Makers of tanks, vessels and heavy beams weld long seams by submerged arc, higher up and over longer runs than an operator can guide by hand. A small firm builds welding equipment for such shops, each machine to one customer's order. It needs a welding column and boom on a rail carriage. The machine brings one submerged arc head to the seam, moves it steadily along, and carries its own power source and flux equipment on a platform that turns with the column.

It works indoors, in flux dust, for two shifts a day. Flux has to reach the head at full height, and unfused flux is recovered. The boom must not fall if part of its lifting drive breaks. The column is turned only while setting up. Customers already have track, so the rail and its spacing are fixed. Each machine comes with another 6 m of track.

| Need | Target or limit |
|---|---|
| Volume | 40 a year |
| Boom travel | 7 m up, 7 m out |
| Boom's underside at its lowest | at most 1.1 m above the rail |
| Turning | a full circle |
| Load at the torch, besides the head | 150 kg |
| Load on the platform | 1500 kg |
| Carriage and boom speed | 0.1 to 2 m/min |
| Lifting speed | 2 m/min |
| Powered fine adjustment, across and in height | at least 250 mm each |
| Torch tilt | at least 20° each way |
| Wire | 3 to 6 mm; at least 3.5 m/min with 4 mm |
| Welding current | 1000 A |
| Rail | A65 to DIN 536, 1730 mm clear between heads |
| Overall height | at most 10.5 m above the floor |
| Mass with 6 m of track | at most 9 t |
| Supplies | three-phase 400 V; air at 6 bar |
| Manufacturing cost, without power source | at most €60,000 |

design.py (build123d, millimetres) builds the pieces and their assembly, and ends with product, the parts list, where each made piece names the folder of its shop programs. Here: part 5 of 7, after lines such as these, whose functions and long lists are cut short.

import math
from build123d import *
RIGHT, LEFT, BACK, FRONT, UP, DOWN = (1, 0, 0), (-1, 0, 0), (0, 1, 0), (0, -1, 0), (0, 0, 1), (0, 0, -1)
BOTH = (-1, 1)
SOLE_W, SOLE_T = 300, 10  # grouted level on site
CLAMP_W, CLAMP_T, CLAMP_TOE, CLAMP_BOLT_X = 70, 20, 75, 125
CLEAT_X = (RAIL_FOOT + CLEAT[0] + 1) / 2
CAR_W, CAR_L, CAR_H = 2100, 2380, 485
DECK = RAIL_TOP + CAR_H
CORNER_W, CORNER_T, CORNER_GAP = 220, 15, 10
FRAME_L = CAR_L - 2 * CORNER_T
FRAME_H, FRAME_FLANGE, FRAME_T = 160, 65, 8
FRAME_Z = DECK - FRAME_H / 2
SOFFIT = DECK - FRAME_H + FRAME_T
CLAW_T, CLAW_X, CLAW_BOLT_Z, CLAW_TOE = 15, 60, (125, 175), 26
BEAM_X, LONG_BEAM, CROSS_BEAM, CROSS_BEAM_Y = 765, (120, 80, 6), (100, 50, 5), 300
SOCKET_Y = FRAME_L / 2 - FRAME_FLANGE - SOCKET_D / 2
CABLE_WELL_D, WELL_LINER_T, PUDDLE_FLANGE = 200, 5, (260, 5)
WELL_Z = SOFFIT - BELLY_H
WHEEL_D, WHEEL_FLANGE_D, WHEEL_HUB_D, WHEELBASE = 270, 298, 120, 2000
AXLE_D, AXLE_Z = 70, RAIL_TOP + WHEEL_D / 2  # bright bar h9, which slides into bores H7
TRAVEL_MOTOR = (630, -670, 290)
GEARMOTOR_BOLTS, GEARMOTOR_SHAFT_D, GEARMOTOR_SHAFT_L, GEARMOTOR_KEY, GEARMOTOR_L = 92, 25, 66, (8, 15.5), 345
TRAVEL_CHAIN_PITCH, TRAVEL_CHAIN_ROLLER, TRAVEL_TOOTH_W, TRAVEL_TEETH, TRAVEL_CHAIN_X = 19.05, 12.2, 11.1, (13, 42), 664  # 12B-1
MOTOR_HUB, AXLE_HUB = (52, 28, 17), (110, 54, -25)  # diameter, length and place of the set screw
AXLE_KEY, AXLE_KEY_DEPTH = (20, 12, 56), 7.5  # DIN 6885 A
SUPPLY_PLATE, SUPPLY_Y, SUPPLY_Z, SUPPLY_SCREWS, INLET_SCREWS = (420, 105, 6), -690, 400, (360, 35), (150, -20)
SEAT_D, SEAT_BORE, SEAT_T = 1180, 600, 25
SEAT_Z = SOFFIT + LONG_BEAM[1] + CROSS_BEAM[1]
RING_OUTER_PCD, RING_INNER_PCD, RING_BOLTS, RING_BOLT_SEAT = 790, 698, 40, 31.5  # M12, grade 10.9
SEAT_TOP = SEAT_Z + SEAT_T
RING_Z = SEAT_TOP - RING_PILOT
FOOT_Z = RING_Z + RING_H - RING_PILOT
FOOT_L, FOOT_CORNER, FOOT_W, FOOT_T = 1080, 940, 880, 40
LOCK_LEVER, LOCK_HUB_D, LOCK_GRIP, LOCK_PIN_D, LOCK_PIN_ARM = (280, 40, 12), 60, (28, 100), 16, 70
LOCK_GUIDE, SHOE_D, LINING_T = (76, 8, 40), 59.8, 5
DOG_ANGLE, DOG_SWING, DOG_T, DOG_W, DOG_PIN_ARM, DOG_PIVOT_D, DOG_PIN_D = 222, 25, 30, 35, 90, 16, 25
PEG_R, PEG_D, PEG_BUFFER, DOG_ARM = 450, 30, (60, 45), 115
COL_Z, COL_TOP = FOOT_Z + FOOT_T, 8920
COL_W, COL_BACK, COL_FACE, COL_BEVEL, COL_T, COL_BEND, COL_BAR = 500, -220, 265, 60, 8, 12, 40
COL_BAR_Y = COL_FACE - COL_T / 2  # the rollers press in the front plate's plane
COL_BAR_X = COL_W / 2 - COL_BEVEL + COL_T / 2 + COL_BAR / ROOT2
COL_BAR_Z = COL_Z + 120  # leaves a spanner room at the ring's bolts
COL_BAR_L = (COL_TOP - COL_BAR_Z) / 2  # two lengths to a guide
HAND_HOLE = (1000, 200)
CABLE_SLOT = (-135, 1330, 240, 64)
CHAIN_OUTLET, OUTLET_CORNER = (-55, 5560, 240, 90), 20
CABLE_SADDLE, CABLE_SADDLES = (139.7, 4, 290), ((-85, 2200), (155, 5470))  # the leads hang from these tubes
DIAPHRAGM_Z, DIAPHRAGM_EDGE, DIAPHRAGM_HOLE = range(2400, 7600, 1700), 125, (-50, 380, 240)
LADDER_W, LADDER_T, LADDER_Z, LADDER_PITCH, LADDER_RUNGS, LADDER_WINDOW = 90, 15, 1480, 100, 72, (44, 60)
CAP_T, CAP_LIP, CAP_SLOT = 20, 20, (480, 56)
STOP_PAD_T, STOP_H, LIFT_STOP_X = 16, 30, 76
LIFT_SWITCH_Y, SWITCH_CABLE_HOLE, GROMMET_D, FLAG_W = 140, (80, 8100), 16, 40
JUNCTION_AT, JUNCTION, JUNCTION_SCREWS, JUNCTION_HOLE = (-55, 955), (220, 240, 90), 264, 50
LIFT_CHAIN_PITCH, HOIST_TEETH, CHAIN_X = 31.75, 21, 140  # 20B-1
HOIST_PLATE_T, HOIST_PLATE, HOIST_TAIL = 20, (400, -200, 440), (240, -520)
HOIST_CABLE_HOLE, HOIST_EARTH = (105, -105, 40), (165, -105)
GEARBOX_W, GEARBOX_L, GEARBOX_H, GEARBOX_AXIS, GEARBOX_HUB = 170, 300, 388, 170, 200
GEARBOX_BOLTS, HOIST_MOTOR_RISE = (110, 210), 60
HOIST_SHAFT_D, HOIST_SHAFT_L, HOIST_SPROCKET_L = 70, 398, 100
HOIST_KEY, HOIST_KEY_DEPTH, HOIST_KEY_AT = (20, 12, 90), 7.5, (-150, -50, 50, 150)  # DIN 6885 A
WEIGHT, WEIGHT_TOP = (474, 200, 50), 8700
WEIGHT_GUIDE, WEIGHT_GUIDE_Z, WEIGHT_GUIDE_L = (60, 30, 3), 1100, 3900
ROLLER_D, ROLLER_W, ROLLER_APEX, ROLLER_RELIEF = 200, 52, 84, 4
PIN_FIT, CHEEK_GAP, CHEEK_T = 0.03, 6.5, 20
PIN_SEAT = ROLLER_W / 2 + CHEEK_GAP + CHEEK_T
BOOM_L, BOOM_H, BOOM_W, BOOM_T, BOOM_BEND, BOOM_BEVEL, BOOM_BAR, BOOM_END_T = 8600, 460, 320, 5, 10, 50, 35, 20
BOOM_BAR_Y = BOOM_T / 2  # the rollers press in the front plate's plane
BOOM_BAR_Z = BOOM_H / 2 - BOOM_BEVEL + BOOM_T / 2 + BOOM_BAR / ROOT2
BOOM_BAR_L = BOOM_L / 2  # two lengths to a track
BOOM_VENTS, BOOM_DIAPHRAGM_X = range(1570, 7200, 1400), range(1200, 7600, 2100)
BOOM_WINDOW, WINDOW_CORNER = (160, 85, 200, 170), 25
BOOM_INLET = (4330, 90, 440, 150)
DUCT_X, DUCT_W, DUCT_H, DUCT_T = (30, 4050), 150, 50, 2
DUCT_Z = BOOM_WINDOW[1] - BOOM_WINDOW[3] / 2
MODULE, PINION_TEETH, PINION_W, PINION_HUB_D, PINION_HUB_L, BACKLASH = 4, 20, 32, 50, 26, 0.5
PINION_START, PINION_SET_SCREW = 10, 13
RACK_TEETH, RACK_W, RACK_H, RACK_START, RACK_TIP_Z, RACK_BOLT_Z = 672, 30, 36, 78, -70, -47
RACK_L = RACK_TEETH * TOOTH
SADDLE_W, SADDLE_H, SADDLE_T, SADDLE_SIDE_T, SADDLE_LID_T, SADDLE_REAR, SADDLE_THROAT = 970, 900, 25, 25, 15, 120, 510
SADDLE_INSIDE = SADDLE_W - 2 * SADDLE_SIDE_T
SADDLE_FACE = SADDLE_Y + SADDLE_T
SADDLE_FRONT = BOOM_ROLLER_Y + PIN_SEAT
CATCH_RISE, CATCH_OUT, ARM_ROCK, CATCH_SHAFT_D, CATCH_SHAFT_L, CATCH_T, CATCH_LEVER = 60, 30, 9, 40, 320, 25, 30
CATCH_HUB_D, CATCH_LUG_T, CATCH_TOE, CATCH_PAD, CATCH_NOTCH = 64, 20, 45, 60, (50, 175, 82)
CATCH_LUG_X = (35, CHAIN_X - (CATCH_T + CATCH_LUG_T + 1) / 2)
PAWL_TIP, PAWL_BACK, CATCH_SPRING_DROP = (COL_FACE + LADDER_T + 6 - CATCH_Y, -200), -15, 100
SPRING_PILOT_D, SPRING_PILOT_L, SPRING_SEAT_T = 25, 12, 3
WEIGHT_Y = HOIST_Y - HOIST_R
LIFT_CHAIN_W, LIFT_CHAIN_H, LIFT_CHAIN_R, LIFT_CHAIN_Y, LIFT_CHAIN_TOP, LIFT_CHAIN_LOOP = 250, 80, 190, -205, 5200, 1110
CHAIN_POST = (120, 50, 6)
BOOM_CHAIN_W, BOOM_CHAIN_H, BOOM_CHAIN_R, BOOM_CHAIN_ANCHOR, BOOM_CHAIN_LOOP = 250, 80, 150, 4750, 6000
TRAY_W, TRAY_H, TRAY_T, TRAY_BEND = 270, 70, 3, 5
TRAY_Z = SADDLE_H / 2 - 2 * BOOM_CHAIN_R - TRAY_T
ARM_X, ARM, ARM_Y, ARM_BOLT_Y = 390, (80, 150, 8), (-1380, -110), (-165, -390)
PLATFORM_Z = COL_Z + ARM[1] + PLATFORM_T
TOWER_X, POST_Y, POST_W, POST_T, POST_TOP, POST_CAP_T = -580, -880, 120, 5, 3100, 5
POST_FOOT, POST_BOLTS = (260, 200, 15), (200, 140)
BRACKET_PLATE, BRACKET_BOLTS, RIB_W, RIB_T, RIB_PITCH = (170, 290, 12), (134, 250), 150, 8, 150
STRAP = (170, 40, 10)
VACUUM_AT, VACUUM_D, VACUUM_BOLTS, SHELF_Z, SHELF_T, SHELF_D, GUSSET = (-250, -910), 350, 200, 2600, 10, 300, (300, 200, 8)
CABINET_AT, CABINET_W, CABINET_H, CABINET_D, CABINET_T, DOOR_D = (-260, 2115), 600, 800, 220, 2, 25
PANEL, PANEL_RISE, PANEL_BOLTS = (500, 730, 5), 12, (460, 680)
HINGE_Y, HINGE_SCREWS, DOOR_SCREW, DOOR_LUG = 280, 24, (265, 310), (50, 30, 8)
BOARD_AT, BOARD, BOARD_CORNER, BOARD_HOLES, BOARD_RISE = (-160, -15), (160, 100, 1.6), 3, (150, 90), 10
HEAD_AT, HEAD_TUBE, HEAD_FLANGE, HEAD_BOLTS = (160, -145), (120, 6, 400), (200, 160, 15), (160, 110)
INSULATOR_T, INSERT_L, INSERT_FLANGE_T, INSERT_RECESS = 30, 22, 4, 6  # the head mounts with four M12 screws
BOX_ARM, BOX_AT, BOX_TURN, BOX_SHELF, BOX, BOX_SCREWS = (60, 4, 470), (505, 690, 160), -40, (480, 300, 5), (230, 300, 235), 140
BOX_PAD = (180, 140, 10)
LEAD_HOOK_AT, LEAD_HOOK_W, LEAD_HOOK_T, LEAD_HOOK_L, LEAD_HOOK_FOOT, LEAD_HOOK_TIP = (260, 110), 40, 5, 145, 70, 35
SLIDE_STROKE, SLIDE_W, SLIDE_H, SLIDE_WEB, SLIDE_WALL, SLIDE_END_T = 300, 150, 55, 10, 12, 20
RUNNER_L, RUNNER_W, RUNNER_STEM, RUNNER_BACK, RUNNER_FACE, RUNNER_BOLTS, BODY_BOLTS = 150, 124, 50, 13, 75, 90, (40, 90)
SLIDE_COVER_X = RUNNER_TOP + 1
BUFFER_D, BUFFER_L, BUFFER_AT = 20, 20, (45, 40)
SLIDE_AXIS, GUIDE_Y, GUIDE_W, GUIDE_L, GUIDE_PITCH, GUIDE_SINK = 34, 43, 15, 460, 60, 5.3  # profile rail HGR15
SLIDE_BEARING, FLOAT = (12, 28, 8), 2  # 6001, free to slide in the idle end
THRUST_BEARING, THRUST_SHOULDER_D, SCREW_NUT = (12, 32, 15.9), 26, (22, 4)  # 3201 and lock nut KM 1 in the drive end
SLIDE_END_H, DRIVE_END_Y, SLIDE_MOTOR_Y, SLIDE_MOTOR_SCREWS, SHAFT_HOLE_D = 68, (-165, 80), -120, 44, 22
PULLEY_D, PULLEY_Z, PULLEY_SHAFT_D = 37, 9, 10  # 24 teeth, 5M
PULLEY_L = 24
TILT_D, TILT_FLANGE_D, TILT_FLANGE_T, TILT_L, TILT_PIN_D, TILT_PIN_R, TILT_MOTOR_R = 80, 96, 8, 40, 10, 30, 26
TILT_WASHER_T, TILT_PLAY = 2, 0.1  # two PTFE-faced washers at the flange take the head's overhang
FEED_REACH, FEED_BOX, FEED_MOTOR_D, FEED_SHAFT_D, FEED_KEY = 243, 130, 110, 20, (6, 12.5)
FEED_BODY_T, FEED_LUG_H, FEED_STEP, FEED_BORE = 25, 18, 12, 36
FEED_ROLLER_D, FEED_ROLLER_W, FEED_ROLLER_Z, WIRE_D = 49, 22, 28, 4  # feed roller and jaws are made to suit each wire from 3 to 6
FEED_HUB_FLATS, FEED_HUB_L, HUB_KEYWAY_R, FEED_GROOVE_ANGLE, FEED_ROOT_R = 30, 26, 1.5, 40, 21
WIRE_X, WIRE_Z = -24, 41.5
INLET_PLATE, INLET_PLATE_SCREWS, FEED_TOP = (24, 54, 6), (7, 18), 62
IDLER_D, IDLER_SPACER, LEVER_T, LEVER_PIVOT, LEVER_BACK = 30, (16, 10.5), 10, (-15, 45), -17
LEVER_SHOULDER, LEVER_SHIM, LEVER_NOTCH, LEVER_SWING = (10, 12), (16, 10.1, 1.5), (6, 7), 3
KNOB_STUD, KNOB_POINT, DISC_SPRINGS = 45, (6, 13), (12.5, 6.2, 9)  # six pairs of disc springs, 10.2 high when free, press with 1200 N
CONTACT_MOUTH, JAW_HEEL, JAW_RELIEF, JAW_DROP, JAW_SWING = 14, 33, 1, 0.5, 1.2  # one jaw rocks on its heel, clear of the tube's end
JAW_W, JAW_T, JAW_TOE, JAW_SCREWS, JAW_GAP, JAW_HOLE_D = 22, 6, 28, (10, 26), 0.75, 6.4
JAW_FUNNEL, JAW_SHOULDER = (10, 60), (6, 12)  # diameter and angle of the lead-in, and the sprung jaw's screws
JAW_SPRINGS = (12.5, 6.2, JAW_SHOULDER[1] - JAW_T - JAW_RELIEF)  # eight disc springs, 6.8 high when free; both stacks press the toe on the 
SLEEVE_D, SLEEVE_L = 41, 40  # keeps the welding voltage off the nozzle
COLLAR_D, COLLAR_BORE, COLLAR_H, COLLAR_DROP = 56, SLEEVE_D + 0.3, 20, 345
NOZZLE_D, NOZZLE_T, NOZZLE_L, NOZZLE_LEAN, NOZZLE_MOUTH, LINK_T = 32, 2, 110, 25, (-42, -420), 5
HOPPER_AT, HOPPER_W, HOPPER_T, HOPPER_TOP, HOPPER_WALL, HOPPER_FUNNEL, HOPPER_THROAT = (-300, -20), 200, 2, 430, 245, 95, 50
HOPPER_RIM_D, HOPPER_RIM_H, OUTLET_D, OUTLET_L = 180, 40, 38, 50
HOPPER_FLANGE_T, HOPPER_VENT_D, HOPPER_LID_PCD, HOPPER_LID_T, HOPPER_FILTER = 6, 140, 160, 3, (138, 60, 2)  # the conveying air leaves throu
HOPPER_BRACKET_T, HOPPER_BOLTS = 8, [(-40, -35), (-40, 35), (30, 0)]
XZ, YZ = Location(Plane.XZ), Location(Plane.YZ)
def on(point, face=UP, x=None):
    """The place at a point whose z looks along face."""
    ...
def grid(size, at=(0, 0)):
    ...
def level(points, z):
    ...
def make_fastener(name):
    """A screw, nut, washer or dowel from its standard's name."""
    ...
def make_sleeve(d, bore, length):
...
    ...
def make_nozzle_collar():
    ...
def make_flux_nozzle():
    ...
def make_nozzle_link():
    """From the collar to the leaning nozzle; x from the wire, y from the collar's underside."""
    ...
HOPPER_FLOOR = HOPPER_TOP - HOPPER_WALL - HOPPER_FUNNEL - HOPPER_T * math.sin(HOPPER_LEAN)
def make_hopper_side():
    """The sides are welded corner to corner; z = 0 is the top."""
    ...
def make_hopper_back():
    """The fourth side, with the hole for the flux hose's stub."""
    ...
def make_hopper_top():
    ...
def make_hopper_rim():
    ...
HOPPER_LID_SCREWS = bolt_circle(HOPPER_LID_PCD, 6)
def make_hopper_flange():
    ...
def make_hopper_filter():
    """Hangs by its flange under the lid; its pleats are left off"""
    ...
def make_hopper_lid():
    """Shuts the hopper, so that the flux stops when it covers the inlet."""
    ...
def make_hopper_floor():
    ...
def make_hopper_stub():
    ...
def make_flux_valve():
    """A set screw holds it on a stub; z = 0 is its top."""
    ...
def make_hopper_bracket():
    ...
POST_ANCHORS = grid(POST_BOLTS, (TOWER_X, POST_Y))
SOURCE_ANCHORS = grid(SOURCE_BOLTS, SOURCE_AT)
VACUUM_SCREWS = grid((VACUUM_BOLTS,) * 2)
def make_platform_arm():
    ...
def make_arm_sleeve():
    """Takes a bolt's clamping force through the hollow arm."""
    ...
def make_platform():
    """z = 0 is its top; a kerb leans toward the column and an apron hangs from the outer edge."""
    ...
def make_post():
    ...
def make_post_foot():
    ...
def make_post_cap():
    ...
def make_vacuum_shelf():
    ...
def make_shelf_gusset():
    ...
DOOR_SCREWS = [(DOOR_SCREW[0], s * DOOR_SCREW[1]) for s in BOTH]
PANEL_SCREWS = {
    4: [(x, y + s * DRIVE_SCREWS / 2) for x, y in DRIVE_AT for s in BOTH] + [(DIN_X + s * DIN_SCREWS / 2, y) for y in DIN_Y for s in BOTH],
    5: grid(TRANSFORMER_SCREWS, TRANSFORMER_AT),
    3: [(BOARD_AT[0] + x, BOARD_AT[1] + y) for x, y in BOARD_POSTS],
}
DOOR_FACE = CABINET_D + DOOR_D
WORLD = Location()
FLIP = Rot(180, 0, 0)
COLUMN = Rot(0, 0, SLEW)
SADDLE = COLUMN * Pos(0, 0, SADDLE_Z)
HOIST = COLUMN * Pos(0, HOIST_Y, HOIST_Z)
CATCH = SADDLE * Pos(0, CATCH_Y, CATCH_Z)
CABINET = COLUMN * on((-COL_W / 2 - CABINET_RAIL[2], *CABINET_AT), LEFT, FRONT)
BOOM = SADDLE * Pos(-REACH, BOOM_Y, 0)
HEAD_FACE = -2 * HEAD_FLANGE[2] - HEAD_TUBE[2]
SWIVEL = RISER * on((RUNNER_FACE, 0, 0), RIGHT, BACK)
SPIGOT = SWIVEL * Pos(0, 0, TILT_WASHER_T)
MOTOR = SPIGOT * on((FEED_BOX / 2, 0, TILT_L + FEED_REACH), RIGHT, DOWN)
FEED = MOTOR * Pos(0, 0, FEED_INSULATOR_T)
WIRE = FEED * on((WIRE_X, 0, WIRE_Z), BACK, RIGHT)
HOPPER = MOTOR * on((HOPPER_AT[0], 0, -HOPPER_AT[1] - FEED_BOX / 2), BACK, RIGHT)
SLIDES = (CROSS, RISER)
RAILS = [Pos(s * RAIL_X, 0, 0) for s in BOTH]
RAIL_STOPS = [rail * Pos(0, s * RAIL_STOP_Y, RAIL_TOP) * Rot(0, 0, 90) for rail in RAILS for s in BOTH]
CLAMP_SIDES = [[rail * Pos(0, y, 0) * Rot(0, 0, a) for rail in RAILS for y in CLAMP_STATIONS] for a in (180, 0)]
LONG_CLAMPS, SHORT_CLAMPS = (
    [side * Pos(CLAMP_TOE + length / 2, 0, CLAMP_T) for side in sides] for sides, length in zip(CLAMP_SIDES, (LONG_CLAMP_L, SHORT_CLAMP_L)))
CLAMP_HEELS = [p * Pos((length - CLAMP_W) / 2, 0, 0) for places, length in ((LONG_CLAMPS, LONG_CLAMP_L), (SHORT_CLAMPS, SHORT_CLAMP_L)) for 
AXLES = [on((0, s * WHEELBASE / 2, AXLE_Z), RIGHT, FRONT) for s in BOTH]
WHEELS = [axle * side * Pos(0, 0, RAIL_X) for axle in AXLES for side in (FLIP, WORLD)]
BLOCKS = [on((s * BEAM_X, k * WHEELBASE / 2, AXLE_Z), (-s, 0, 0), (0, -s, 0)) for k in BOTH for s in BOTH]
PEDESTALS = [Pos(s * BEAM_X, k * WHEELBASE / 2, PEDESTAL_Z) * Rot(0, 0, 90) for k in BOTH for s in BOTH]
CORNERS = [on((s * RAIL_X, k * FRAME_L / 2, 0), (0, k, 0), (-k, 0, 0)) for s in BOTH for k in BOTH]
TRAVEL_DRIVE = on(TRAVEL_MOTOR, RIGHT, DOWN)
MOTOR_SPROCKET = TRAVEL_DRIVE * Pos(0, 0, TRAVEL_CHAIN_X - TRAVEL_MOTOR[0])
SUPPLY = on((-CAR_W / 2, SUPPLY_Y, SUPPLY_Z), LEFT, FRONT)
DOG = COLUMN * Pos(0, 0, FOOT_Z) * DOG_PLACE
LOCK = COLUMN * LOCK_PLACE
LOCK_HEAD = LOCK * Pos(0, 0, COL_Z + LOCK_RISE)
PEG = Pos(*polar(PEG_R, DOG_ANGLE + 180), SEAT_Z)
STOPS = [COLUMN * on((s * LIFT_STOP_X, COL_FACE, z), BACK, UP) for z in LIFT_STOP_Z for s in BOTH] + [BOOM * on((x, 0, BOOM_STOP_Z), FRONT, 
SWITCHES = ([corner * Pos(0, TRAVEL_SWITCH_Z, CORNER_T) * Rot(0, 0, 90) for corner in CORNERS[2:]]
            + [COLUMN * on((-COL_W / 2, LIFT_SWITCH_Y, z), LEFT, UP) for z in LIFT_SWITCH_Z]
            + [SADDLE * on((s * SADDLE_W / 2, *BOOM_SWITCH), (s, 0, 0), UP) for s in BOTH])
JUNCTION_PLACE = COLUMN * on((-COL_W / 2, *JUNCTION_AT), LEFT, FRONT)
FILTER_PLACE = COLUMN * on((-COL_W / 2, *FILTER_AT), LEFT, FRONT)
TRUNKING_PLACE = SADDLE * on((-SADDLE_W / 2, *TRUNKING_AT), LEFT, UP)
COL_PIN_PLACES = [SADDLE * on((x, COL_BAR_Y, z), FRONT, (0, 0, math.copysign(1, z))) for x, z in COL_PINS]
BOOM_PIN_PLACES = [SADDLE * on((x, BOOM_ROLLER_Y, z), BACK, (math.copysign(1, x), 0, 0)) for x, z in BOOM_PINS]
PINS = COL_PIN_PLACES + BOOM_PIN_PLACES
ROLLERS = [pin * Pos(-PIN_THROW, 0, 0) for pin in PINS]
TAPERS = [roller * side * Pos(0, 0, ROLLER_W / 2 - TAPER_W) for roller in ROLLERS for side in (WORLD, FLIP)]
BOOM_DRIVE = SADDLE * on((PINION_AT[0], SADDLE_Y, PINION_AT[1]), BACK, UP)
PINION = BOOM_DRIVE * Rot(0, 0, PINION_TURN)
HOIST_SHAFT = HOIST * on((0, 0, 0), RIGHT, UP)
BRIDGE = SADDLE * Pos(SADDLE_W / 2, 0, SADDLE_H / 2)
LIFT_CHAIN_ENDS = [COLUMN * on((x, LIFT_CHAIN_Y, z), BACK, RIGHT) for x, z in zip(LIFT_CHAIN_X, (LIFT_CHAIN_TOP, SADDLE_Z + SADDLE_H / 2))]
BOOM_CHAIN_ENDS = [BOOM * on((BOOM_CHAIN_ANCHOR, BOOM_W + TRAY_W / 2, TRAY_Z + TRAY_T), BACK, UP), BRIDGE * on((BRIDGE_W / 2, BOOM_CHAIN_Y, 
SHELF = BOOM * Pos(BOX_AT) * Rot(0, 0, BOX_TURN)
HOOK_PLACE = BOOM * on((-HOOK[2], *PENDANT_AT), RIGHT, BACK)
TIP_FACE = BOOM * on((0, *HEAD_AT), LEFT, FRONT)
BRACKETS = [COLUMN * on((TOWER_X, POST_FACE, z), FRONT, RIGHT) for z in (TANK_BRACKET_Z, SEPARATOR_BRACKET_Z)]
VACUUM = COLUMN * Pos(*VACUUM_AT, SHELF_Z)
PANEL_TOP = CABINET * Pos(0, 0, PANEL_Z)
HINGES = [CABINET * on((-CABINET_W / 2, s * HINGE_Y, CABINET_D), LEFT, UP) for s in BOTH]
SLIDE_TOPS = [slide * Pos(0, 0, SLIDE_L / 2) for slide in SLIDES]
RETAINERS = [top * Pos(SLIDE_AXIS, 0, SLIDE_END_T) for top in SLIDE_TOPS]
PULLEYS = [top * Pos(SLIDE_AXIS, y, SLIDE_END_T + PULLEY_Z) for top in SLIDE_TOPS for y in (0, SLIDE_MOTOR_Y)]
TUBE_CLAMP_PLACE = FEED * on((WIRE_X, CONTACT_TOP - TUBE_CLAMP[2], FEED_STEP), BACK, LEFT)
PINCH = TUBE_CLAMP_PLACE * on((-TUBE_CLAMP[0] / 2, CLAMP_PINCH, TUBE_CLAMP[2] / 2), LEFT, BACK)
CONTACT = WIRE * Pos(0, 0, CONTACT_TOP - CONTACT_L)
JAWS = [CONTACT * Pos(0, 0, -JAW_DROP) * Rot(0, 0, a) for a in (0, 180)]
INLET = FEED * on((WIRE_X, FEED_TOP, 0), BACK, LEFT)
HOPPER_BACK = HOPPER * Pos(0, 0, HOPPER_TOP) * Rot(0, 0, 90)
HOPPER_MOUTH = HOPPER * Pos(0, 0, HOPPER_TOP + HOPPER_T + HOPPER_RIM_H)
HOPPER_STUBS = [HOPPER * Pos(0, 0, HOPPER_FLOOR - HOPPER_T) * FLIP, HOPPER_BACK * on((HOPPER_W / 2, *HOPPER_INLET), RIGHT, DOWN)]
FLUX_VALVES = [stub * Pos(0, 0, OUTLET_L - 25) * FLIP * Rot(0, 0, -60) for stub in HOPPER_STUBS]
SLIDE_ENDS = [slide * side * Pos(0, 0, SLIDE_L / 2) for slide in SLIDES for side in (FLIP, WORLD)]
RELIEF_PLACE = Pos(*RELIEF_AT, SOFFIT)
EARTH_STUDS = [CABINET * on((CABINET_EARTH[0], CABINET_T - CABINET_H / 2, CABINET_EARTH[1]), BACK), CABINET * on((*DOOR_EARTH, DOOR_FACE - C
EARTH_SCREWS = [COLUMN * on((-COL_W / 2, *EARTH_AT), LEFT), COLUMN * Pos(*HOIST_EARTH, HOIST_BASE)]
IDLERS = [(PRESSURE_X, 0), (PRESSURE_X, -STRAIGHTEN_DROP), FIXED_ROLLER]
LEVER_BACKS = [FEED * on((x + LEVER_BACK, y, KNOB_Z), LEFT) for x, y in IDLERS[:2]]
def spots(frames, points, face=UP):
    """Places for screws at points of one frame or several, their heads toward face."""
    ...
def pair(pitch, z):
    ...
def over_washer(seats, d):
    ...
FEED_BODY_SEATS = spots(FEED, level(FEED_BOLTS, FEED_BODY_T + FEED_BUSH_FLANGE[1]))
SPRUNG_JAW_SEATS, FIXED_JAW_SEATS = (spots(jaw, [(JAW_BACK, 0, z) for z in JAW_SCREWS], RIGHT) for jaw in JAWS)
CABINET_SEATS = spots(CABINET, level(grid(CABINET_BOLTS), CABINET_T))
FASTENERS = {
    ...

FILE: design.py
    "Jaw washer": ("ISO7089 M5", FIXED_JAW_SEATS),
    "Jaw screw": ("ISO4762 M5x16", over_washer(FIXED_JAW_SEATS, 5)),
    "Valve set screw": ("ISO4026 M6x8", spots(FLUX_VALVES, [(0, OUTLET_D / 2 + 8, -12)], BACK)),
    "Hopper screw": ("ISO4762 M8x25", spots(MOTOR, level(HOPPER_BOLTS, -FEED_BOX - HOPPER_BRACKET_T), DOWN)),
    "Hopper lid screw": ("ISO4762 M5x12", spots(HOPPER_MOUTH, level(HOPPER_LID_SCREWS, HOPPER_FILTER[2] + HOPPER_LID_T))),
    "Arm bolt": ("ISO4017 M16x180", spots(COLUMN, level(ARM_BOLTS, COL_Z + ARM[1]))),
    "Post bolt": ("ISO4017 M10x25", spots(COLUMN, level(POST_ANCHORS, PLATFORM_Z + POST_FOOT[2]))),
    "Source bolt": ("ISO4017 M10x16", spots(COLUMN, level(SOURCE_ANCHORS, PLATFORM_Z + 5))),
    "Strap bolt": ("ISO4017 M10x140", spots(BRACKETS, level(grid(BRACKET_BOLTS), -POST_W - STRAP[2]), DOWN)),
    "Suction unit screw": ("ISO4762 M8x20", spots(VACUUM, level(VACUUM_SCREWS, -SHELF_T), DOWN)),
    "Cabinet washer": ("ISO7089 M8", CABINET_SEATS),
    "Cabinet screw": ("ISO4762 M8x14", over_washer(CABINET_SEATS, 8)),
    "Panel screw": ("ISO4762 M8x16", spots(PANEL_TOP, level(grid(PANEL_BOLTS), 0))),
    "Drive screw": ("ISO4762 M4x8", spots(PANEL_TOP, level(PANEL_SCREWS[4][:4], 3))),
    "Top-hat screw": ("ISO4762 M4x6", spots(PANEL_TOP, level(PANEL_SCREWS[4][4:], 1))),
    "Transformer screw": ("ISO4762 M5x8", spots(PANEL_TOP, level(PANEL_SCREWS[5], 3))),
    "Board screw": ("ISO4762 M3x6", spots(PANEL_TOP, level(PANEL_SCREWS[3], BOARD_RISE + BOARD[2]))),
    "Earth washer": ("ISO7089 M6", EARTH_SCREWS),
    "Earth screw": ("ISO4762 M6x10", over_washer(EARTH_SCREWS, 6)),
    "Earth nut": ("ISO4032 M6", spots(EARTH_STUDS, [(0, 0, 2)])),
    "Hinge screw": ("TAPPING 4.2x9.5", spots(HINGES, pair(HINGE_SCREWS, 3))),
    "Door screw": ("ISO4762 M6x35", spots(CABINET, level(DOOR_SCREWS, DOOR_FACE))),
}

PLACED = {}


def fit(name, piece, places):
    """Copies of a piece at its places."""
    PLACED[name] = places if isinstance(places, list) else [places]
    return [place * piece for place in PLACED[name]]


def fasten(name):
    standard, places = FASTENERS[name]
    return fit(name, make_fastener(standard), places)

def copies(name, *numbers):
    """The copies of a piece: those numbered, or all."""
    return [f"{name}-{n}" for n in numbers or range(1, len(PLACED[name]) + 1)]


def every(names):
    """Copies from a list such as "Rail, Wheel 1 2, Claw 3..6"."""
    found = []
    for item in names.split(", "):
        words = item.split()
        spans = [[int(n) for n in w.split("..")] for w in words if w[0].isdigit()]
        found += copies(" ".join(w for w in words if not w[0].isdigit()), *[n for s in spans for n in range(s[0], s[-1] + 1)])
    return found


def place_of(copy):
    name, number = copy.rsplit("-", 1)
    return PLACED[name][int(number) - 1]


def at(frame, point=(0, 0, 0)):
    return [round(v, 4) for v in (frame * Pos(point)).position]


def along(frame, way=UP):
    return [round(v, 7) for v in (frame * Pos(way)).position - frame.position]


def joined(how, first, second):
    """Joins the copies of two lists in pairs; the shorter list repeats."""
    a, b = every(first), every(second)
    return [[a[k % len(a)], b[k % len(b)], how] for k in range(max(len(a), len(b)))]


def route(frame, way, travel, then):
    moves = then if isinstance(then, list) else [then]
    return {"path": [along(frame, move) for move in (Vector(way) * travel, *moves)]} if then else {"from": along(frame, way), "travel": travel}


def put(names, way=UP, travel=200, frame=None, then=None):
    """Steps that bring copies in one by one, along a way of their own frame or the one given."""
    return [{"put": [copy], **route(frame or place_of(copy), way, travel, then)} for copy in every(names)]


def unit(names, way=UP, travel=200, frame=None):
    """The parts of a bought unit go in together."""
    return [{**put(names, way, travel, frame)[0], "put": every(names)}]


def group(name, steps, way, travel, frame=WORLD, then=None):
    return [{"group": name, "steps": steps}, {"put": ["@" + name], **route(frame, way, travel, then)}]


def laid(names, how):
    return [{"put": [copy], "in_place": how} for copy in every(names)]


def joint(name, kind, parent, frame, way=UP, point=(0, 0, 0), **words):
    return {"name": name, "type": kind, "on": parent, "moves": words.pop("moves", name), "at": at(frame, point), "axis": along(frame, way), **words}


def cable(d, finish, *stretches):
    """A cable along stretches of (body, frame, corner, ...); a corner's fourth number is its bend radius."""
    corners = [(body, Vector(at(frame, p[:3])), p[3] if len(p) > 3 else 4 * d) for body, frame, *points in stretches for p in points]
    legs = [b[1] - a[1] for a, b in zip(corners, corners[1:])]
    through = [(*corners[0][:2], legs[0])]
    for k, (body, corner, radius) in enumerate(corners[1:-1]):
        before, after = legs[k], legs[k + 1]
        room = min(before.length * (0.49 if k else 0.95), after.length * (0.49 if k + 2 < len(legs) else 0.95))
        reach = min(max(radius * math.tan(math.radians(before.get_angle(after)) / 2), d), room)
        through += [(body, corner - before.normalized() * reach, before), (body, corner + after.normalized() * reach, after)]
    through.append((*corners[-1][:2], legs[-1]))
    return {"d": d, "finish": finish, "through": [[body, at(WORLD, point), along(WORLD, way.normalized())] for body, point, way in through]}


if __name__ == "__main__":
    assembly = Compound(children=[
        *fit("Sole plate", make_sole_plate(), [rail * Rot(0, 0, 90) for rail in RAILS]),  # Sole plate
        *fit("Rail", make_rail(), [rail * Pos(0, 0, SOLE_T) for rail in RAILS]),  # Rail
        *fit("Rail cleat", make_rail_cleat(), [side * Pos(CLEAT_X, 0, SOLE_T) for sides in CLAMP_SIDES for side in sides]),  # Rail cleat
        *fit("Clamp foot", make_clamp_foot(), [heel * Pos(0, 0, -CLAMP_T) * Rot(0, 0, 90) for heel in CLAMP_HEELS]),  # Clamp foot
        *fit("Long clamp", make_long_clamp(), LONG_CLAMPS),  # Long clamp
        *fit("Short clamp", make_short_clamp(), SHORT_CLAMPS),  # Short clamp
        *fit("Rail stop", make_rail_stop(), RAIL_STOPS),  # Rail stop

        *fit("End channel", make_end_channel(), [on((0, s * FRAME_L / 2, FRAME_Z), (0, -s, 0), RIGHT) for s in BOTH]),  # End channel
        *fit("Side channel", make_side_channel(), [on((s * CAR_W / 2, 0, FRAME_Z), (-s, 0, 0), (0, -s, 0)) for s in BOTH]),  # Side channel
        *fit("Long beam", make_long_beam(), [on((s * BEAM_X, FRAME_T - FRAME_L / 2, SOFFIT + LONG_BEAM[1] / 2), BACK, RIGHT) for s in BOTH]),  # Long beam
        *fit("Cross beam", make_cross_beam(), [on((-BEAM_X - LONG_BEAM[0] / 2, s * CROSS_BEAM_Y, SEAT_Z - CROSS_BEAM[1] / 2), RIGHT, BACK) for s in BOTH]),  # Cross beam
        *fit("Corner pad", make_corner_pad(), [corner * Pos(0, FRAME_Z, -FRAME_T) * FLIP for corner in CORNERS]),  # Corner pad
        *fit("Lifting socket", make_lifting_socket(), [Pos(0, s * SOCKET_Y, DECK - FRAME_H) for s in BOTH]),  # Lifting socket
        *fit("Ring seat", make_ring_seat(), Pos(0, 0, SEAT_Z)),  # Ring seat
        *fit("Pedestal", make_pedestal(), PEDESTALS),  # Pedestal
        *fit("Pedestal plate", make_pedestal_plate(), [p * FLIP for p in PEDESTALS]),  # Pedestal plate
        *fit("Motor bracket", make_motor_bracket(), Pos(TRAVEL_MOTOR)),  # Motor bracket
        *fit("Cable clamp", make_cable_clamp(), RELIEF_PLACE),  # Cable clamp
        *fit("Concrete", make_concrete(), WORLD),  # Concrete
        *fit("Well liner", make_well_liner(), Pos(0, 0, WELL_Z)),  # Well liner
        *fit("Axle", make_axle(), AXLES),  # Axle
        *fit("Axle key", make_key(*AXLE_KEY), AXLES[0] * on((AXLE_D / 2 - AXLE_KEY_DEPTH, 0, TRAVEL_CHAIN_X + AXLE_HUB[2]), RIGHT, UP)),  # Axle key
        *fit("Wheel", make_wheel(), WHEELS),  # Wheel
        *fit("Pillow block", make_pillow_block(), BLOCKS),  # Pillow block
        *fit("Bearing insert", make_bearing_insert(), BLOCKS),  # Bearing insert
        *fit("Gearmotor", make_gearmotor(), [TRAVEL_DRIVE, BOOM_DRIVE]),  # Gearmotor
        *fit("Gearmotor shaft", make_output_shaft(GEARMOTOR_SHAFT_D, GEARMOTOR_SHAFT_L, (*GEARMOTOR_KEY, 52)), [TRAVEL_DRIVE, PINION]),  # Gearmotor shaft
        *fit("Motor sprocket", make_motor_sprocket(), MOTOR_SPROCKET),  # Motor sprocket
        *fit("Axle sprocket", make_axle_sprocket(), AXLES[0] * Pos(0, 0, TRAVEL_CHAIN_X)),  # Axle sprocket
        *fit("Travel chain", make_travel_chain(), on((TRAVEL_CHAIN_X, -WHEELBASE / 2, AXLE_Z), RIGHT, (0, TRAVEL_MOTOR[1] + WHEELBASE / 2, TRAVEL_MOTOR[2] - AXLE_Z))),  # Travel chain
        *fit("Corner plate", make_corner_plate(), CORNERS),  # Corner plate
        *fit("Claw", make_claw(), [corner * side for corner in CORNERS for side in (Pos(0, 0, CORNER_T), Pos(0, 0, CORNER_T + CLAW_T) * Rot(0, 180, 0))]),  # Claw
        *fit("Supply plate", make_supply_plate(), SUPPLY),  # Supply plate
        *fit("Supply inlet", make_supply_inlet(), SUPPLY * Pos(0, INLET_SCREWS[1], SUPPLY_PLATE[2])),  # Supply inlet
        *fit("Limit switch", make_limit_switch(), SWITCHES),  # Limit switch

        *fit("Outer ring", make_outer_ring(), Pos(0, 0, RING_Z)),  # Outer ring
        *fit("Inner ring", make_inner_ring(), COLUMN * Pos(0, 0, RING_Z)),  # Inner ring
        *fit("Foot plate", make_foot_plate(), COLUMN * Pos(0, 0, FOOT_Z)),  # Foot plate
        *fit("Access plug", make_access_plug(), COLUMN * Pos(RING_OUTER_PCD / 2, 0, COL_Z)),  # Access plug
        *fit("Well guard", make_edge_guard(FOOT_T, CABLE_WELL_D, CABLE_WELL_D), COLUMN * Pos(0, 0, FOOT_Z)),  # Well guard
        *fit("Lock guide", make_lock_guide(), LOCK * Pos(0, 0, FOOT_Z) * FLIP),  # Lock guide
        *fit("Lock shoe", make_lock_shoe(), LOCK * Pos(0, 0, SEAT_TOP + LINING_T)),  # Lock shoe
        *fit("Lock lining", make_lock_lining(), LOCK * Pos(0, 0, SEAT_TOP)),  # Lock lining
        *fit("Lock lever", make_lock_lever(), LOCK_HEAD),  # Lock lever
        *fit("Lock grip", make_lock_grip(), LOCK_HEAD * Pos(LOCK_LEVER[0], 0, LOCK_LEVER[2])),  # Lock grip
        *fit("Peg buffer", make_sleeve(PEG_BUFFER[0], PEG_D - 1, PEG_BUFFER[1]), PEG * Pos(0, 0, SEAT_T)),  # Peg buffer
        *fit("Stop dog", make_stop_dog(), DOG * Pos(0, 0, -0.15) * FLIP),  # Stop dog
        *fit("Dog screw", make_shoulder_screw(DOG_PIVOT_D, DOG_T + 0.3, 12, 18), DOG * FLIP),  # Dog screw

        *fit("Column shell", make_column_shell(), COLUMN * Pos(0, 0, COL_Z)),  # Column shell
        *fit("Column front", make_column_front(), COLUMN * Pos(0, COL_FACE, COL_Z)),  # Column front
        *fit("Column diaphragm", make_column_diaphragm(), [COLUMN * Pos(0, 0, z) for z in DIAPHRAGM_Z]),  # Column diaphragm
        *fit("Cable saddle", make_cable_saddle(), [COLUMN * on((x, COL_BACK + COL_T, z), BACK) for x, z in CABLE_SADDLES]),  # Cable saddle
        *fit("Weight guide", make_weight_guide(), [COLUMN * on((s * (COL_W / 2 - COL_T), WEIGHT_Y, WEIGHT_GUIDE_Z + k * WEIGHT_GUIDE_L), (-s, 0, 0), UP) for k in (0.5, 1.5) for s in BOTH]),  # Weight guide
        *fit("Column guide", make_column_guide(), [COLUMN * Pos(s * COL_BAR_X, COL_BAR_Y, COL_BAR_Z + k * COL_BAR_L) * Rot(0, 0, 45) for k in (0, 1) for s in BOTH]),  # Column guide
        *fit("Ladder rack", make_ladder_rack(), COLUMN * on((0, COL_FACE, LADDER_Z), BACK, LEFT)),  # Ladder rack
        *fit("Column cap", make_column_cap(), COLUMN * Pos(0, 0, COL_TOP)),  # Column cap
        *fit("Stop pad", make_stop_pad(), STOPS),  # Stop pad
        *fit("End stop", make_end_stop(), [stop * Pos(0, 0, STOP_PAD_T) for stop in STOPS]),  # End stop
        *fit("Cabinet rail", make_cabinet_rail(), [COLUMN * on((-COL_W / 2, CABINET_AT[0], z), LEFT, FRONT) for z in CABINET_RAIL_Z]),  # Cabinet rail
        *fit("Chain post", make_chain_post(), COLUMN * on(((COL_W + CHAIN_POST[1]) / 2, LIFT_CHAIN_Y - LIFT_CHAIN_W / 2, LIFT_CHAIN_TOP - CHAIN_POST[0] / 2), BACK, UP)),  # Chain post
        *fit("Post plug", make_tube_plug(*CHAIN_POST), [PLACED["Chain post"][0] * end for end in (FLIP, Pos(0, 0, LIFT_CHAIN_W))]),  # Post plug
        *fit("Hand hole guard", make_edge_guard(COL_T, HAND_HOLE[1], HAND_HOLE[1]), COLUMN * on((0, COL_BACK, HAND_HOLE[0]), BACK, UP)),  # Hand hole guard
        *fit("Cable slot guard", make_edge_guard(COL_T, *CABLE_SLOT[2:]), COLUMN * on((-COL_W / 2, *CABLE_SLOT[:2]), RIGHT, UP)),  # Cable slot guard
        *fit("Chain outlet guard", make_edge_guard(COL_T, *CHAIN_OUTLET[2:], OUTLET_CORNER), COLUMN * on((COL_W / 2, *CHAIN_OUTLET[:2]), LEFT, BACK)),  # Chain outlet guard
        *fit("Switch grommet", make_edge_guard(COL_T, GROMMET_D, GROMMET_D, lip=1, lining=4), COLUMN * on((-COL_W / 2, *SWITCH_CABLE_HOLE), RIGHT, UP)),  # Switch grommet
        *fit("Junction grommet", make_edge_guard(COL_T, JUNCTION_HOLE, JUNCTION_HOLE, lip=1), JUNCTION_PLACE * FLIP),  # Junction grommet
        *fit("Hoist grommet", make_edge_guard(CAP_T + HOIST_PLATE_T, HOIST_CABLE_HOLE[2], HOIST_CABLE_HOLE[2], lip=2), COLUMN * Pos(*HOIST_CABLE_HOLE[:2], COL_TOP)),  # Hoist grommet
        *fit("Earth stud", make_weld_stud(), EARTH_STUDS),  # Earth stud
        *fit("Junction box", make_junction_box(), JUNCTION_PLACE),  # Junction box
        *fit("Air filter", make_air_filter(), FILTER_PLACE),  # Air filter

        *fit("Hoist plate", make_hoist_plate(), COLUMN * Pos(0, 0, COL_TOP + CAP_T)),  # Hoist plate
        *fit("Hoist gearbox", make_hoist_gearbox(), HOIST),  # Hoist gearbox
        *fit("Hoist motor", make_hoist_motor(), HOIST * on((0, HOIST_MOTOR_Y, HOIST_MOTOR_RISE), FRONT, RIGHT)),  # Hoist motor
        *fit("Hoist output", make_hoist_output(), HOIST_SHAFT),  # Hoist output
        *fit("Hoist shaft", make_hoist_shaft(), HOIST_SHAFT),  # Hoist shaft
        *fit("Hoist key", make_key(*HOIST_KEY), [HOIST_SHAFT * on((HOIST_SHAFT_D / 2 - HOIST_KEY_DEPTH, 0, z), RIGHT, UP) for z in HOIST_KEY_AT]),  # Hoist key
        *fit("Hoist sprocket", make_hoist_sprocket(), [HOIST_SHAFT * side * Pos(0, 0, CHAIN_X) for side in (FLIP, WORLD)]),  # Hoist sprocket
        *fit("End washer", make_end_washer(), [HOIST_SHAFT * side * Pos(0, 0, GEARBOX_HUB / 2 + HOIST_SPROCKET_L) for side in (FLIP, WORLD)]),  # End washer
        *fit("Chain guard", make_chain_guard(), HOIST * Pos(0, 0, GEARBOX_TOP)),  # Chain guard
        *fit("Tail weight", make_tail_weight(), COLUMN * Pos(0, WEIGHT_Y + WEIGHT[2] / 2, WEIGHT_TOP - WEIGHT[1] / 2) * XZ),  # Tail weight
        *fit("Chain anchor", make_chain_anchor(), [frame * Pos(s * CHAIN_X, 0, 0) for frame in (CATCH * Pos(0, CATCH_LEVER, CATCH_PAD), COLUMN * Pos(0, WEIGHT_Y, WEIGHT_TOP)) for s in BOTH]),  # Chain anchor

        *fit("Saddle plate", make_saddle_plate(), SADDLE * Pos(0, SADDLE_FACE, 0) * XZ),  # Saddle plate
        *fit("Saddle side", make_saddle_side(), [SADDLE * Pos(x, 0, 0) * YZ for x in (-SADDLE_W / 2, SADDLE_INSIDE / 2)]),  # Saddle side
        *fit("Switch flag", make_switch_flag(), SADDLE * on((-SADDLE_INSIDE / 2, LIFT_SWITCH_Y, 0), RIGHT, UP)),  # Switch flag
        *fit("Saddle lid", make_saddle_lid(), [SADDLE * Pos(0, SADDLE_FACE, z) for z in (-SADDLE_H / 2, SADDLE_H / 2 - SADDLE_LID_T)]),  # Saddle lid
        *fit("Boom cheek", make_boom_cheek(), [SADDLE * on((0, SADDLE_FRONT - CHEEK_T, 0), BACK, (s, 0, 0)) for s in (1, -1)]),  # Boom cheek
        *fit("Column cheek", make_column_cheek(), [SADDLE * on((x, COL_BAR_Y - PIN_SEAT + CHEEK_T, z), FRONT, (math.copysign(1, x), 0, 0)) for x, z in COL_PINS]),  # Column cheek
        *fit("Catch lug", make_catch_lug(), [CATCH * Pos(s * x - CATCH_LUG_T / 2, 0, 0) * YZ for x in CATCH_LUG_X for s in BOTH]),  # Catch lug
        *fit("Guide roller", make_guide_roller(), ROLLERS),  # Guide roller
        *fit("Bearing cup", make_bearing_cup(), TAPERS),  # Bearing cup
        *fit("Bearing cone", make_bearing_cone(), TAPERS),  # Bearing cone
        *fit("Roller pin", make_roller_pin(), PINS),  # Roller pin
        *fit("Column spacer", make_column_spacer(), [pin * Pos(0, 0, -ROLLER_W / 2) * FLIP for pin in COL_PIN_PLACES]),  # Column spacer
        *fit("Boom spacer", make_boom_spacer(), [pin * Pos(0, 0, -ROLLER_W / 2) * FLIP for pin in BOOM_PIN_PLACES]),  # Boom spacer
        *fit("Catch shaft", make_catch_shaft(), CATCH * YZ),  # Catch shaft
        *fit("Chain arm", make_chain_arm(), [CATCH * Pos(s * CHAIN_X - CATCH_T / 2, 0, 0) * YZ for s in BOTH]),  # Chain arm
        *fit("Pawl", make_pawl(), CATCH * Pos(-CATCH_T / 2, 0, 0) * YZ),  # Pawl
        *fit("Spring seat", make_spring_seat(), CATCH * on((0, PAWL_BACK, -CATCH_SPRING_DROP), BACK)),  # Spring seat
        *fit("Catch spring", make_catch_spring(), PLACED["Spring seat"][0] * Pos(0, 0, SPRING_SEAT_T)),  # Catch spring
        *fit("Pinion", make_pinion(), PINION * Pos(0, 0, PINION_START)),  # Pinion
        *fit("Chain bridge", make_chain_bridge(), BRIDGE),  # Chain bridge
        *fit("Trunking", make_trunking(), TRUNKING_PLACE),  # Trunking
        *fit("Lift cable chain", make_cable_chain(LIFT_CHAIN_W, LIFT_CHAIN_H, LIFT_CHAIN_TOP - LIFT_CHAIN_LOOP), LIFT_CHAIN_ENDS[0]),  # Lift cable chain
        *fit("Lift chain end", make_chain_end(LIFT_CHAIN_W, LIFT_CHAIN_H), LIFT_CHAIN_ENDS[1]),  # Lift chain end
        *fit("Boom cable chain", make_cable_chain(BOOM_CHAIN_W, BOOM_CHAIN_H, BOOM_CHAIN_LOOP - BOOM_CHAIN_ANCHOR), BOOM_CHAIN_ENDS[0]),  # Boom cable chain
        *fit("Boom chain end", make_chain_end(BOOM_CHAIN_W, BOOM_CHAIN_H), BOOM_CHAIN_ENDS[1]),  # Boom chain end

        *fit("Boom shell", make_boom_shell(), BOOM),  # Boom shell
        *fit("Boom front", make_boom_front(), BOOM),  # Boom front
        *fit("Boom diaphragm", make_boom_diaphragm(), [BOOM * Pos(x, 0, 0) * YZ for x in BOOM_DIAPHRAGM_X]),  # Boom diaphragm
        *fit("Cable duct", make_cable_duct(), BOOM * Pos(DUCT_X[0], BOOM_WINDOW[0], DUCT_Z)),  # Cable duct
        *fit("Boom end", make_boom_end(), [BOOM * Pos(x, 0, 0) * YZ for x in (0, BOOM_L - BOOM_END_T)]),  # Boom end
        *fit("Boom track", make_boom_track(), [BOOM * Pos(k * BOOM_BAR_L, BOOM_BAR_Y, s * BOOM_BAR_Z) * YZ * Rot(0, 0, 45) for k in (0, 1) for s in BOTH]),  # Boom track
        *fit("Rack strip", make_rack_strip(), [BOOM * on((RACK_START + k * RACK_L / 4, BOOM_T, RACK_BOLT_Z), BACK, RIGHT) for k in (1, 3)]),  # Rack strip
        *fit("Rack", make_rack(), BOOM * Pos(RACK_START, -RACK_W / 2, RACK_TIP_Z + MODULE)),  # Rack
        *fit("Chain tray", make_chain_tray(), BOOM * Pos(BOOM_CHAIN_ANCHOR, BOOM_W + TRAY_W / 2, TRAY_Z)),  # Chain tray
        *fit("Boom inlet guard", make_edge_guard(BOOM_T, *BOOM_INLET[2:]), BOOM * on((BOOM_INLET[0], BOOM_W, BOOM_INLET[1]), FRONT, RIGHT)),  # Boom inlet guard
        *fit("Window guard", make_edge_guard(BOOM_END_T, *BOOM_WINDOW[2:], WINDOW_CORNER, 4), BOOM * YZ * Pos(BOOM_WINDOW[:2])),  # Window guard
        *fit("Box pad", make_box_pad(), BOOM * on((BOX_AT[0], BOOM_W, BOX_AT[2] - BOX_ARM[0] / 2), BACK, UP)),  # Box pad
        *fit("Box arm", make_box_arm(), PLACED["Box pad"][0] * Pos(0, 0, BOX_PAD[2])),  # Box arm
        *fit("Box arm plug", make_tube_plug(BOX_ARM[0], *BOX_ARM[:2]), PLACED["Box arm"][0] * Pos(0, 0, BOX_ARM[2])),  # Box arm plug
        *fit("Box shelf", make_box_shelf(), SHELF),  # Box shelf
        *fit("Slide controller", make_slide_controller(), SHELF * Pos(-BOX_X, 0, BOX_SHELF[2])),  # Slide controller
        *fit("Process controller", make_process_controller(), SHELF * Pos(BOX_X, 0, BOX_SHELF[2])),  # Process controller
        *fit("Pendant plate", make_pendant_plate(), HOOK_PLACE),  # Pendant plate
        *fit("Pendant", make_pendant(), HOOK_PLACE * Rot(0, 180, 0)),  # Pendant
        *fit("Lead hook", make_lead_hook(), BOOM * on((LEAD_HOOK_AT[0], BOOM_W, LEAD_HOOK_AT[1]), UP, BACK)),  # Lead hook
        *fit("Head tube", make_head_tube(), TIP_FACE * Pos(0, 0, HEAD_FLANGE[2])),  # Head tube
        *fit("Head flange", make_head_flange(), [TIP_FACE, TIP_FACE * Pos(0, 0, HEAD_FLANGE[2] + HEAD_TUBE[2])]),  # Head flange
        *fit("Insulator", make_insulator(), TIP_FACE * Pos(0, 0, INSULATOR_T - HEAD_FACE) * FLIP),  # Insulator
        *fit("Bracket insert", make_bracket_insert(), [PLACED["Insulator"][0] * seat for seat in INSERT_SEATS[12]]),  # Bracket insert
        *fit("Slide insert", make_slide_insert(), [PLACED["Insulator"][0] * seat for seat in INSERT_SEATS[8]]),  # Slide insert

        *fit("Slide body", make_slide_body(), list(SLIDES)),  # Slide body
        *fit("Idle end", make_idle_end(), SLIDE_ENDS[0::2]),  # Idle end
        *fit("Drive end", make_drive_end(), SLIDE_TOPS),  # Drive end
        *fit("Profile rail", make_profile_rail(), [slide * Pos(SLIDE_WEB, s * GUIDE_Y, 0) for slide in SLIDES for s in BOTH]),  # Profile rail
        *fit("Slide buffer", make_slide_buffer(), spots(SLIDE_ENDS, [(*BUFFER_AT, 0)], DOWN)),  # Slide buffer
        *fit("Runner", make_runner(), list(SLIDES)),  # Runner
        *fit("Runner table", make_runner_table(), list(SLIDES)),  # Runner table
        *fit("Slide cover", make_slide_cover(), [slide * on((SLIDE_COVER_X, 0, 0), RIGHT, UP) for slide in SLIDES]),  # Slide cover
        *fit("Slide switch", make_slide_switch(), spots(SLIDES, SENSOR_HOLES, BACK)),  # Slide switch
        *fit("Guide block", make_guide_block(), [slide * Pos(SLIDE_WEB, y, z) for slide in SLIDES for y, z in GUIDE_BLOCKS]),  # Guide block
        *fit("Ball screw", make_ball_screw(), [slide * Pos(SLIDE_AXIS, 0, 0) for slide in SLIDES]),  # Ball screw
        *fit("Ball nut", make_ball_nut(), [slide * Pos(SLIDE_AXIS, 0, RUNNER_L / 2) for slide in SLIDES]),  # Ball nut
        *fit("Screw bearing outer", make_ball_ring(SLIDE_BEARING, True), [end * Pos(SLIDE_AXIS, 0, 0) for end in SLIDE_ENDS[0::2]]),  # Screw bearing outer
        *fit("Screw bearing inner", make_ball_ring(SLIDE_BEARING, False), PLACED["Screw bearing outer"]),  # Screw bearing inner
        *fit("Thrust bearing outer", make_ball_ring(THRUST_BEARING, True), [top * Pos(SLIDE_AXIS, 0, THRUST_Z) for top in SLIDE_TOPS]),  # Thrust bearing outer

        *fit("Thrust bearing inner", make_ball_ring(THRUST_BEARING, False), PLACED["Thrust bearing outer"]),  # Thrust bearing inner
        *fit("Bearing retainer", make_bearing_retainer(), RETAINERS),  # Bearing retainer
        *fit("Screw nut", make_screw_nut(), RETAINERS),  # Screw nut
        *fit("Slide motor", make_slide_motor(), [top * Pos(SLIDE_AXIS, SLIDE_MOTOR_Y, 0) for top in SLIDE_TOPS]),  # Slide motor
        *fit("Slide motor shaft", make_output_shaft(PULLEY_SHAFT_D, SLIDE_END_T + PULLEY_Z + PULLEY_L), PLACED["Slide motor"]),  # Slide motor shaft
        *fit("Pulley", make_pulley(), PULLEYS),  # Pulley
        *fit("Slide belt", make_slide_belt(), [p * Pos(0, 0, 7) * Rot(0, 0, -90) for p in PULLEYS[0::2]]),  # Slide belt
        *fit("Belt cover", make_belt_cover(), [top * Pos(0, 0, SLIDE_END_T) for top in SLIDE_TOPS]),  # Belt cover

        *fit("Tilt clamp", make_tilt_clamp(), SWIVEL),  # Tilt clamp
        *fit("Tilt spigot", make_tilt_spigot(), SPIGOT),  # Tilt spigot
        *fit("Tilt washer", make_sleeve(TILT_FLANGE_D, TILT_D + 1, TILT_WASHER_T), [SWIVEL, SPIGOT * Pos(0, 0, TILT_FLANGE_T)]),  # Tilt washer
        *fit("Feed motor", make_feed_motor(), MOTOR),  # Feed motor
        *fit("Feed shaft", make_feed_shaft(), MOTOR),  # Feed shaft
        *fit("Feed insulator", make_feed_insulator(), MOTOR),  # Feed insulator
        *fit("Feed body", make_feed_body(), FEED),  # Feed body
        *fit("Feed bush", make_feed_bush(), [seat * FLIP for seat in FEED_BODY_SEATS]),  # Feed bush
        *fit("Inlet plate", make_inlet_plate(), INLET),  # Inlet plate
        *fit("Inlet guide", make_inlet_guide(), INLET * Pos(0, WIRE_Z, INLET_PLATE[2])),  # Inlet guide
        *fit("Roller hub", make_roller_hub(), FEED * Pos(0, 0, FEED_ROLLER_Z)),  # Roller hub
        *fit("Feed roller", make_feed_roller(), FEED * Pos(0, 0, FEED_ROLLER_Z + FEED_ROLLER_RISE)),  # Feed roller
        *fit("Roller washer", make_sleeve(30, 8.4, 3), FEED * Pos(0, 0, FEED_ROLLER_Z + FEED_HUB_L)),  # Roller washer
        *fit("Roller knob", make_knob(8, 20, 6, 44), FEED * Pos(0, 0, FEED_ROLLER_Z + FEED_HUB_L + 3)),  # Roller knob
        *fit("Roller lever", make_roller_lever(), [FEED * Pos(*IDLERS[0], FEED_BODY_T), FEED * Pos(*IDLERS[1], FEED_BODY_T + LEVER_T) * FLIP]),  # Roller lever
        *fit("Lever shim", make_sleeve(*LEVER_SHIM), spots(FEED, level(LEVER_PIVOTS, FEED_BODY_T + LEVER_T + 0.25))),  # Lever shim
        *fit("Lever screw", make_shoulder_screw(*LEVER_SHOULDER, 8, 13), spots(FEED, level(LEVER_PIVOTS, FEED_BODY_T))),  # Lever screw
        *fit("Idler spacer", make_idler_spacer(), FEED * Pos(*FIXED_ROLLER, FEED_BODY_T)),  # Idler spacer
        *fit("Idler", make_idler(), spots(FEED, level(IDLERS, IDLER_Z))),  # Idler
        *fit("Pressure spring", make_sleeve(*DISC_SPRINGS), LEVER_BACKS[0]),  # Pressure spring
        *fit("Pressure knob", make_knob(8, KNOB_STUD, 12, point=KNOB_POINT), [back * Pos(0, 0, KNOB_STUD + gap) for back, gap in zip(LEVER_BACKS, (DISC_SPRINGS[2], KNOB_POINT[1] - LEVER_NOTCH[0]))]),  # Pressure knob
        *fit("Tube clamp", make_tube_clamp(), TUBE_CLAMP_PLACE),  # Tube clamp
        *fit("Cable lug", make_cable_lug(), [PINCH, PINCH * Pos(0, 0, LUG_T) * Rot(0, 0, -90)]),  # Cable lug
        *fit("Contact tube", make_contact_tube(), CONTACT),  # Contact tube
        *fit("Contact jaw", make_contact_jaw(), JAWS),  # Contact jaw
        *fit("Jaw spring", make_sleeve(*JAW_SPRINGS), SPRUNG_JAW_SEATS),  # Jaw spring
        *fit("Jaw shoulder screw", make_shoulder_screw(*JAW_SHOULDER, 5, 9), [seat * Pos(0, 0, -JAW_T - JAW_RELIEF) for seat in SPRUNG_JAW_SEATS]),  # Jaw shoulder screw
        *fit("Nozzle sleeve", make_nozzle_sleeve(), WIRE * Pos(0, 0, (COLLAR_H - SLEEVE_L) / 2 - COLLAR_DROP)),  # Nozzle sleeve
        *fit("Nozzle collar", make_nozzle_collar(), WIRE * Pos(0, 0, -COLLAR_DROP)),  # Nozzle collar
        *fit("Nozzle link", make_nozzle_link(), WIRE * Pos(0, LINK_T / 2, -COLLAR_DROP) * XZ),  # Nozzle link
        *fit("Flux nozzle", make_flux_nozzle(), WIRE * Pos(NOZZLE_MOUTH[0], 0, NOZZLE_MOUTH[1]) * Rot(0, -NOZZLE_LEAN, 0)),  # Flux nozzle
        *fit("Thumb screw", make_knob(6, 12, 6, 25), WIRE * on((SLEEVE_D / 2 + 12, 0, COLLAR_H / 2 - COLLAR_DROP), RIGHT)),  # Thumb screw
        *fit("Hopper side", make_hopper_side(), [HOPPER * Pos(0, 0, HOPPER_TOP) * Rot(0, 0, a) for a in (0, 180, 270)]),  # Hopper side
        *fit("Hopper back", make_hopper_back(), HOPPER_BACK),  # Hopper back
        *fit("Hopper top", make_hopper_top(), HOPPER * Pos(0, 0, HOPPER_TOP)),  # Hopper top
        *fit("Hopper rim", make_hopper_rim(), HOPPER * Pos(0, 0, HOPPER_TOP + HOPPER_T)),  # Hopper rim
        *fit("Hopper flange", make_hopper_flange(), HOPPER_MOUTH * Pos(0, 0, -HOPPER_FLANGE_T)),  # Hopper flange
        *fit("Hopper filter", make_hopper_filter(), HOPPER_MOUTH),  # Hopper filter
        *fit("Hopper lid", make_hopper_lid(), HOPPER_MOUTH * Pos(0, 0, HOPPER_FILTER[2])),  # Hopper lid
        *fit("Hopper floor", make_hopper_floor(), HOPPER * Pos(0, 0, HOPPER_FLOOR - HOPPER_T)),  # Hopper floor
        *fit("Hopper stub", make_hopper_stub(), HOPPER_STUBS),  # Hopper stub
        *fit("Flux valve", make_flux_valve(), FLUX_VALVES),  # Flux valve
        *fit("Hopper bracket", make_hopper_bracket(), MOTOR * Pos(0, 0, -FEED_BOX - HOPPER_BRACKET_T)),  # Hopper bracket

        *fit("Platform arm", make_platform_arm(), [COLUMN * on((s * ARM_X, ARM_Y[1], COL_Z + ARM[1] / 2), FRONT, RIGHT) for s in BOTH]),  # Platform arm
        *fit("Arm sleeve", make_arm_sleeve(), spots(COLUMN, level(ARM_BOLTS, COL_Z))),  # Arm sleeve
        *fit("Arm plug", make_tube_plug(*ARM), [arm * FLIP for arm in PLACED["Platform arm"]]),  # Arm plug
        *fit("Platform", make_platform(), COLUMN * Pos(0, 0, PLATFORM_Z)),  # Platform
        *fit("Post foot", make_post_foot(), COLUMN * Pos(TOWER_X, POST_Y, PLATFORM_Z)),  # Post foot
        *fit("Post", make_post(), COLUMN * Pos(TOWER_X, POST_Y, PLATFORM_Z + POST_FOOT[2])),  # Post
        *fit("Post cap", make_post_cap(), COLUMN * Pos(TOWER_X, POST_Y, POST_TOP - POST_CAP_T)),  # Post cap
        *fit("Vacuum shelf", make_vacuum_shelf(), VACUUM * Pos(0, 0, -SHELF_T)),  # Vacuum shelf
        *fit("Shelf gusset", make_shelf_gusset(), COLUMN * Pos(TOWER_X + POST_W / 2, POST_Y + GUSSET[2] / 2, SHELF_Z - SHELF_T) * XZ),  # Shelf gusset
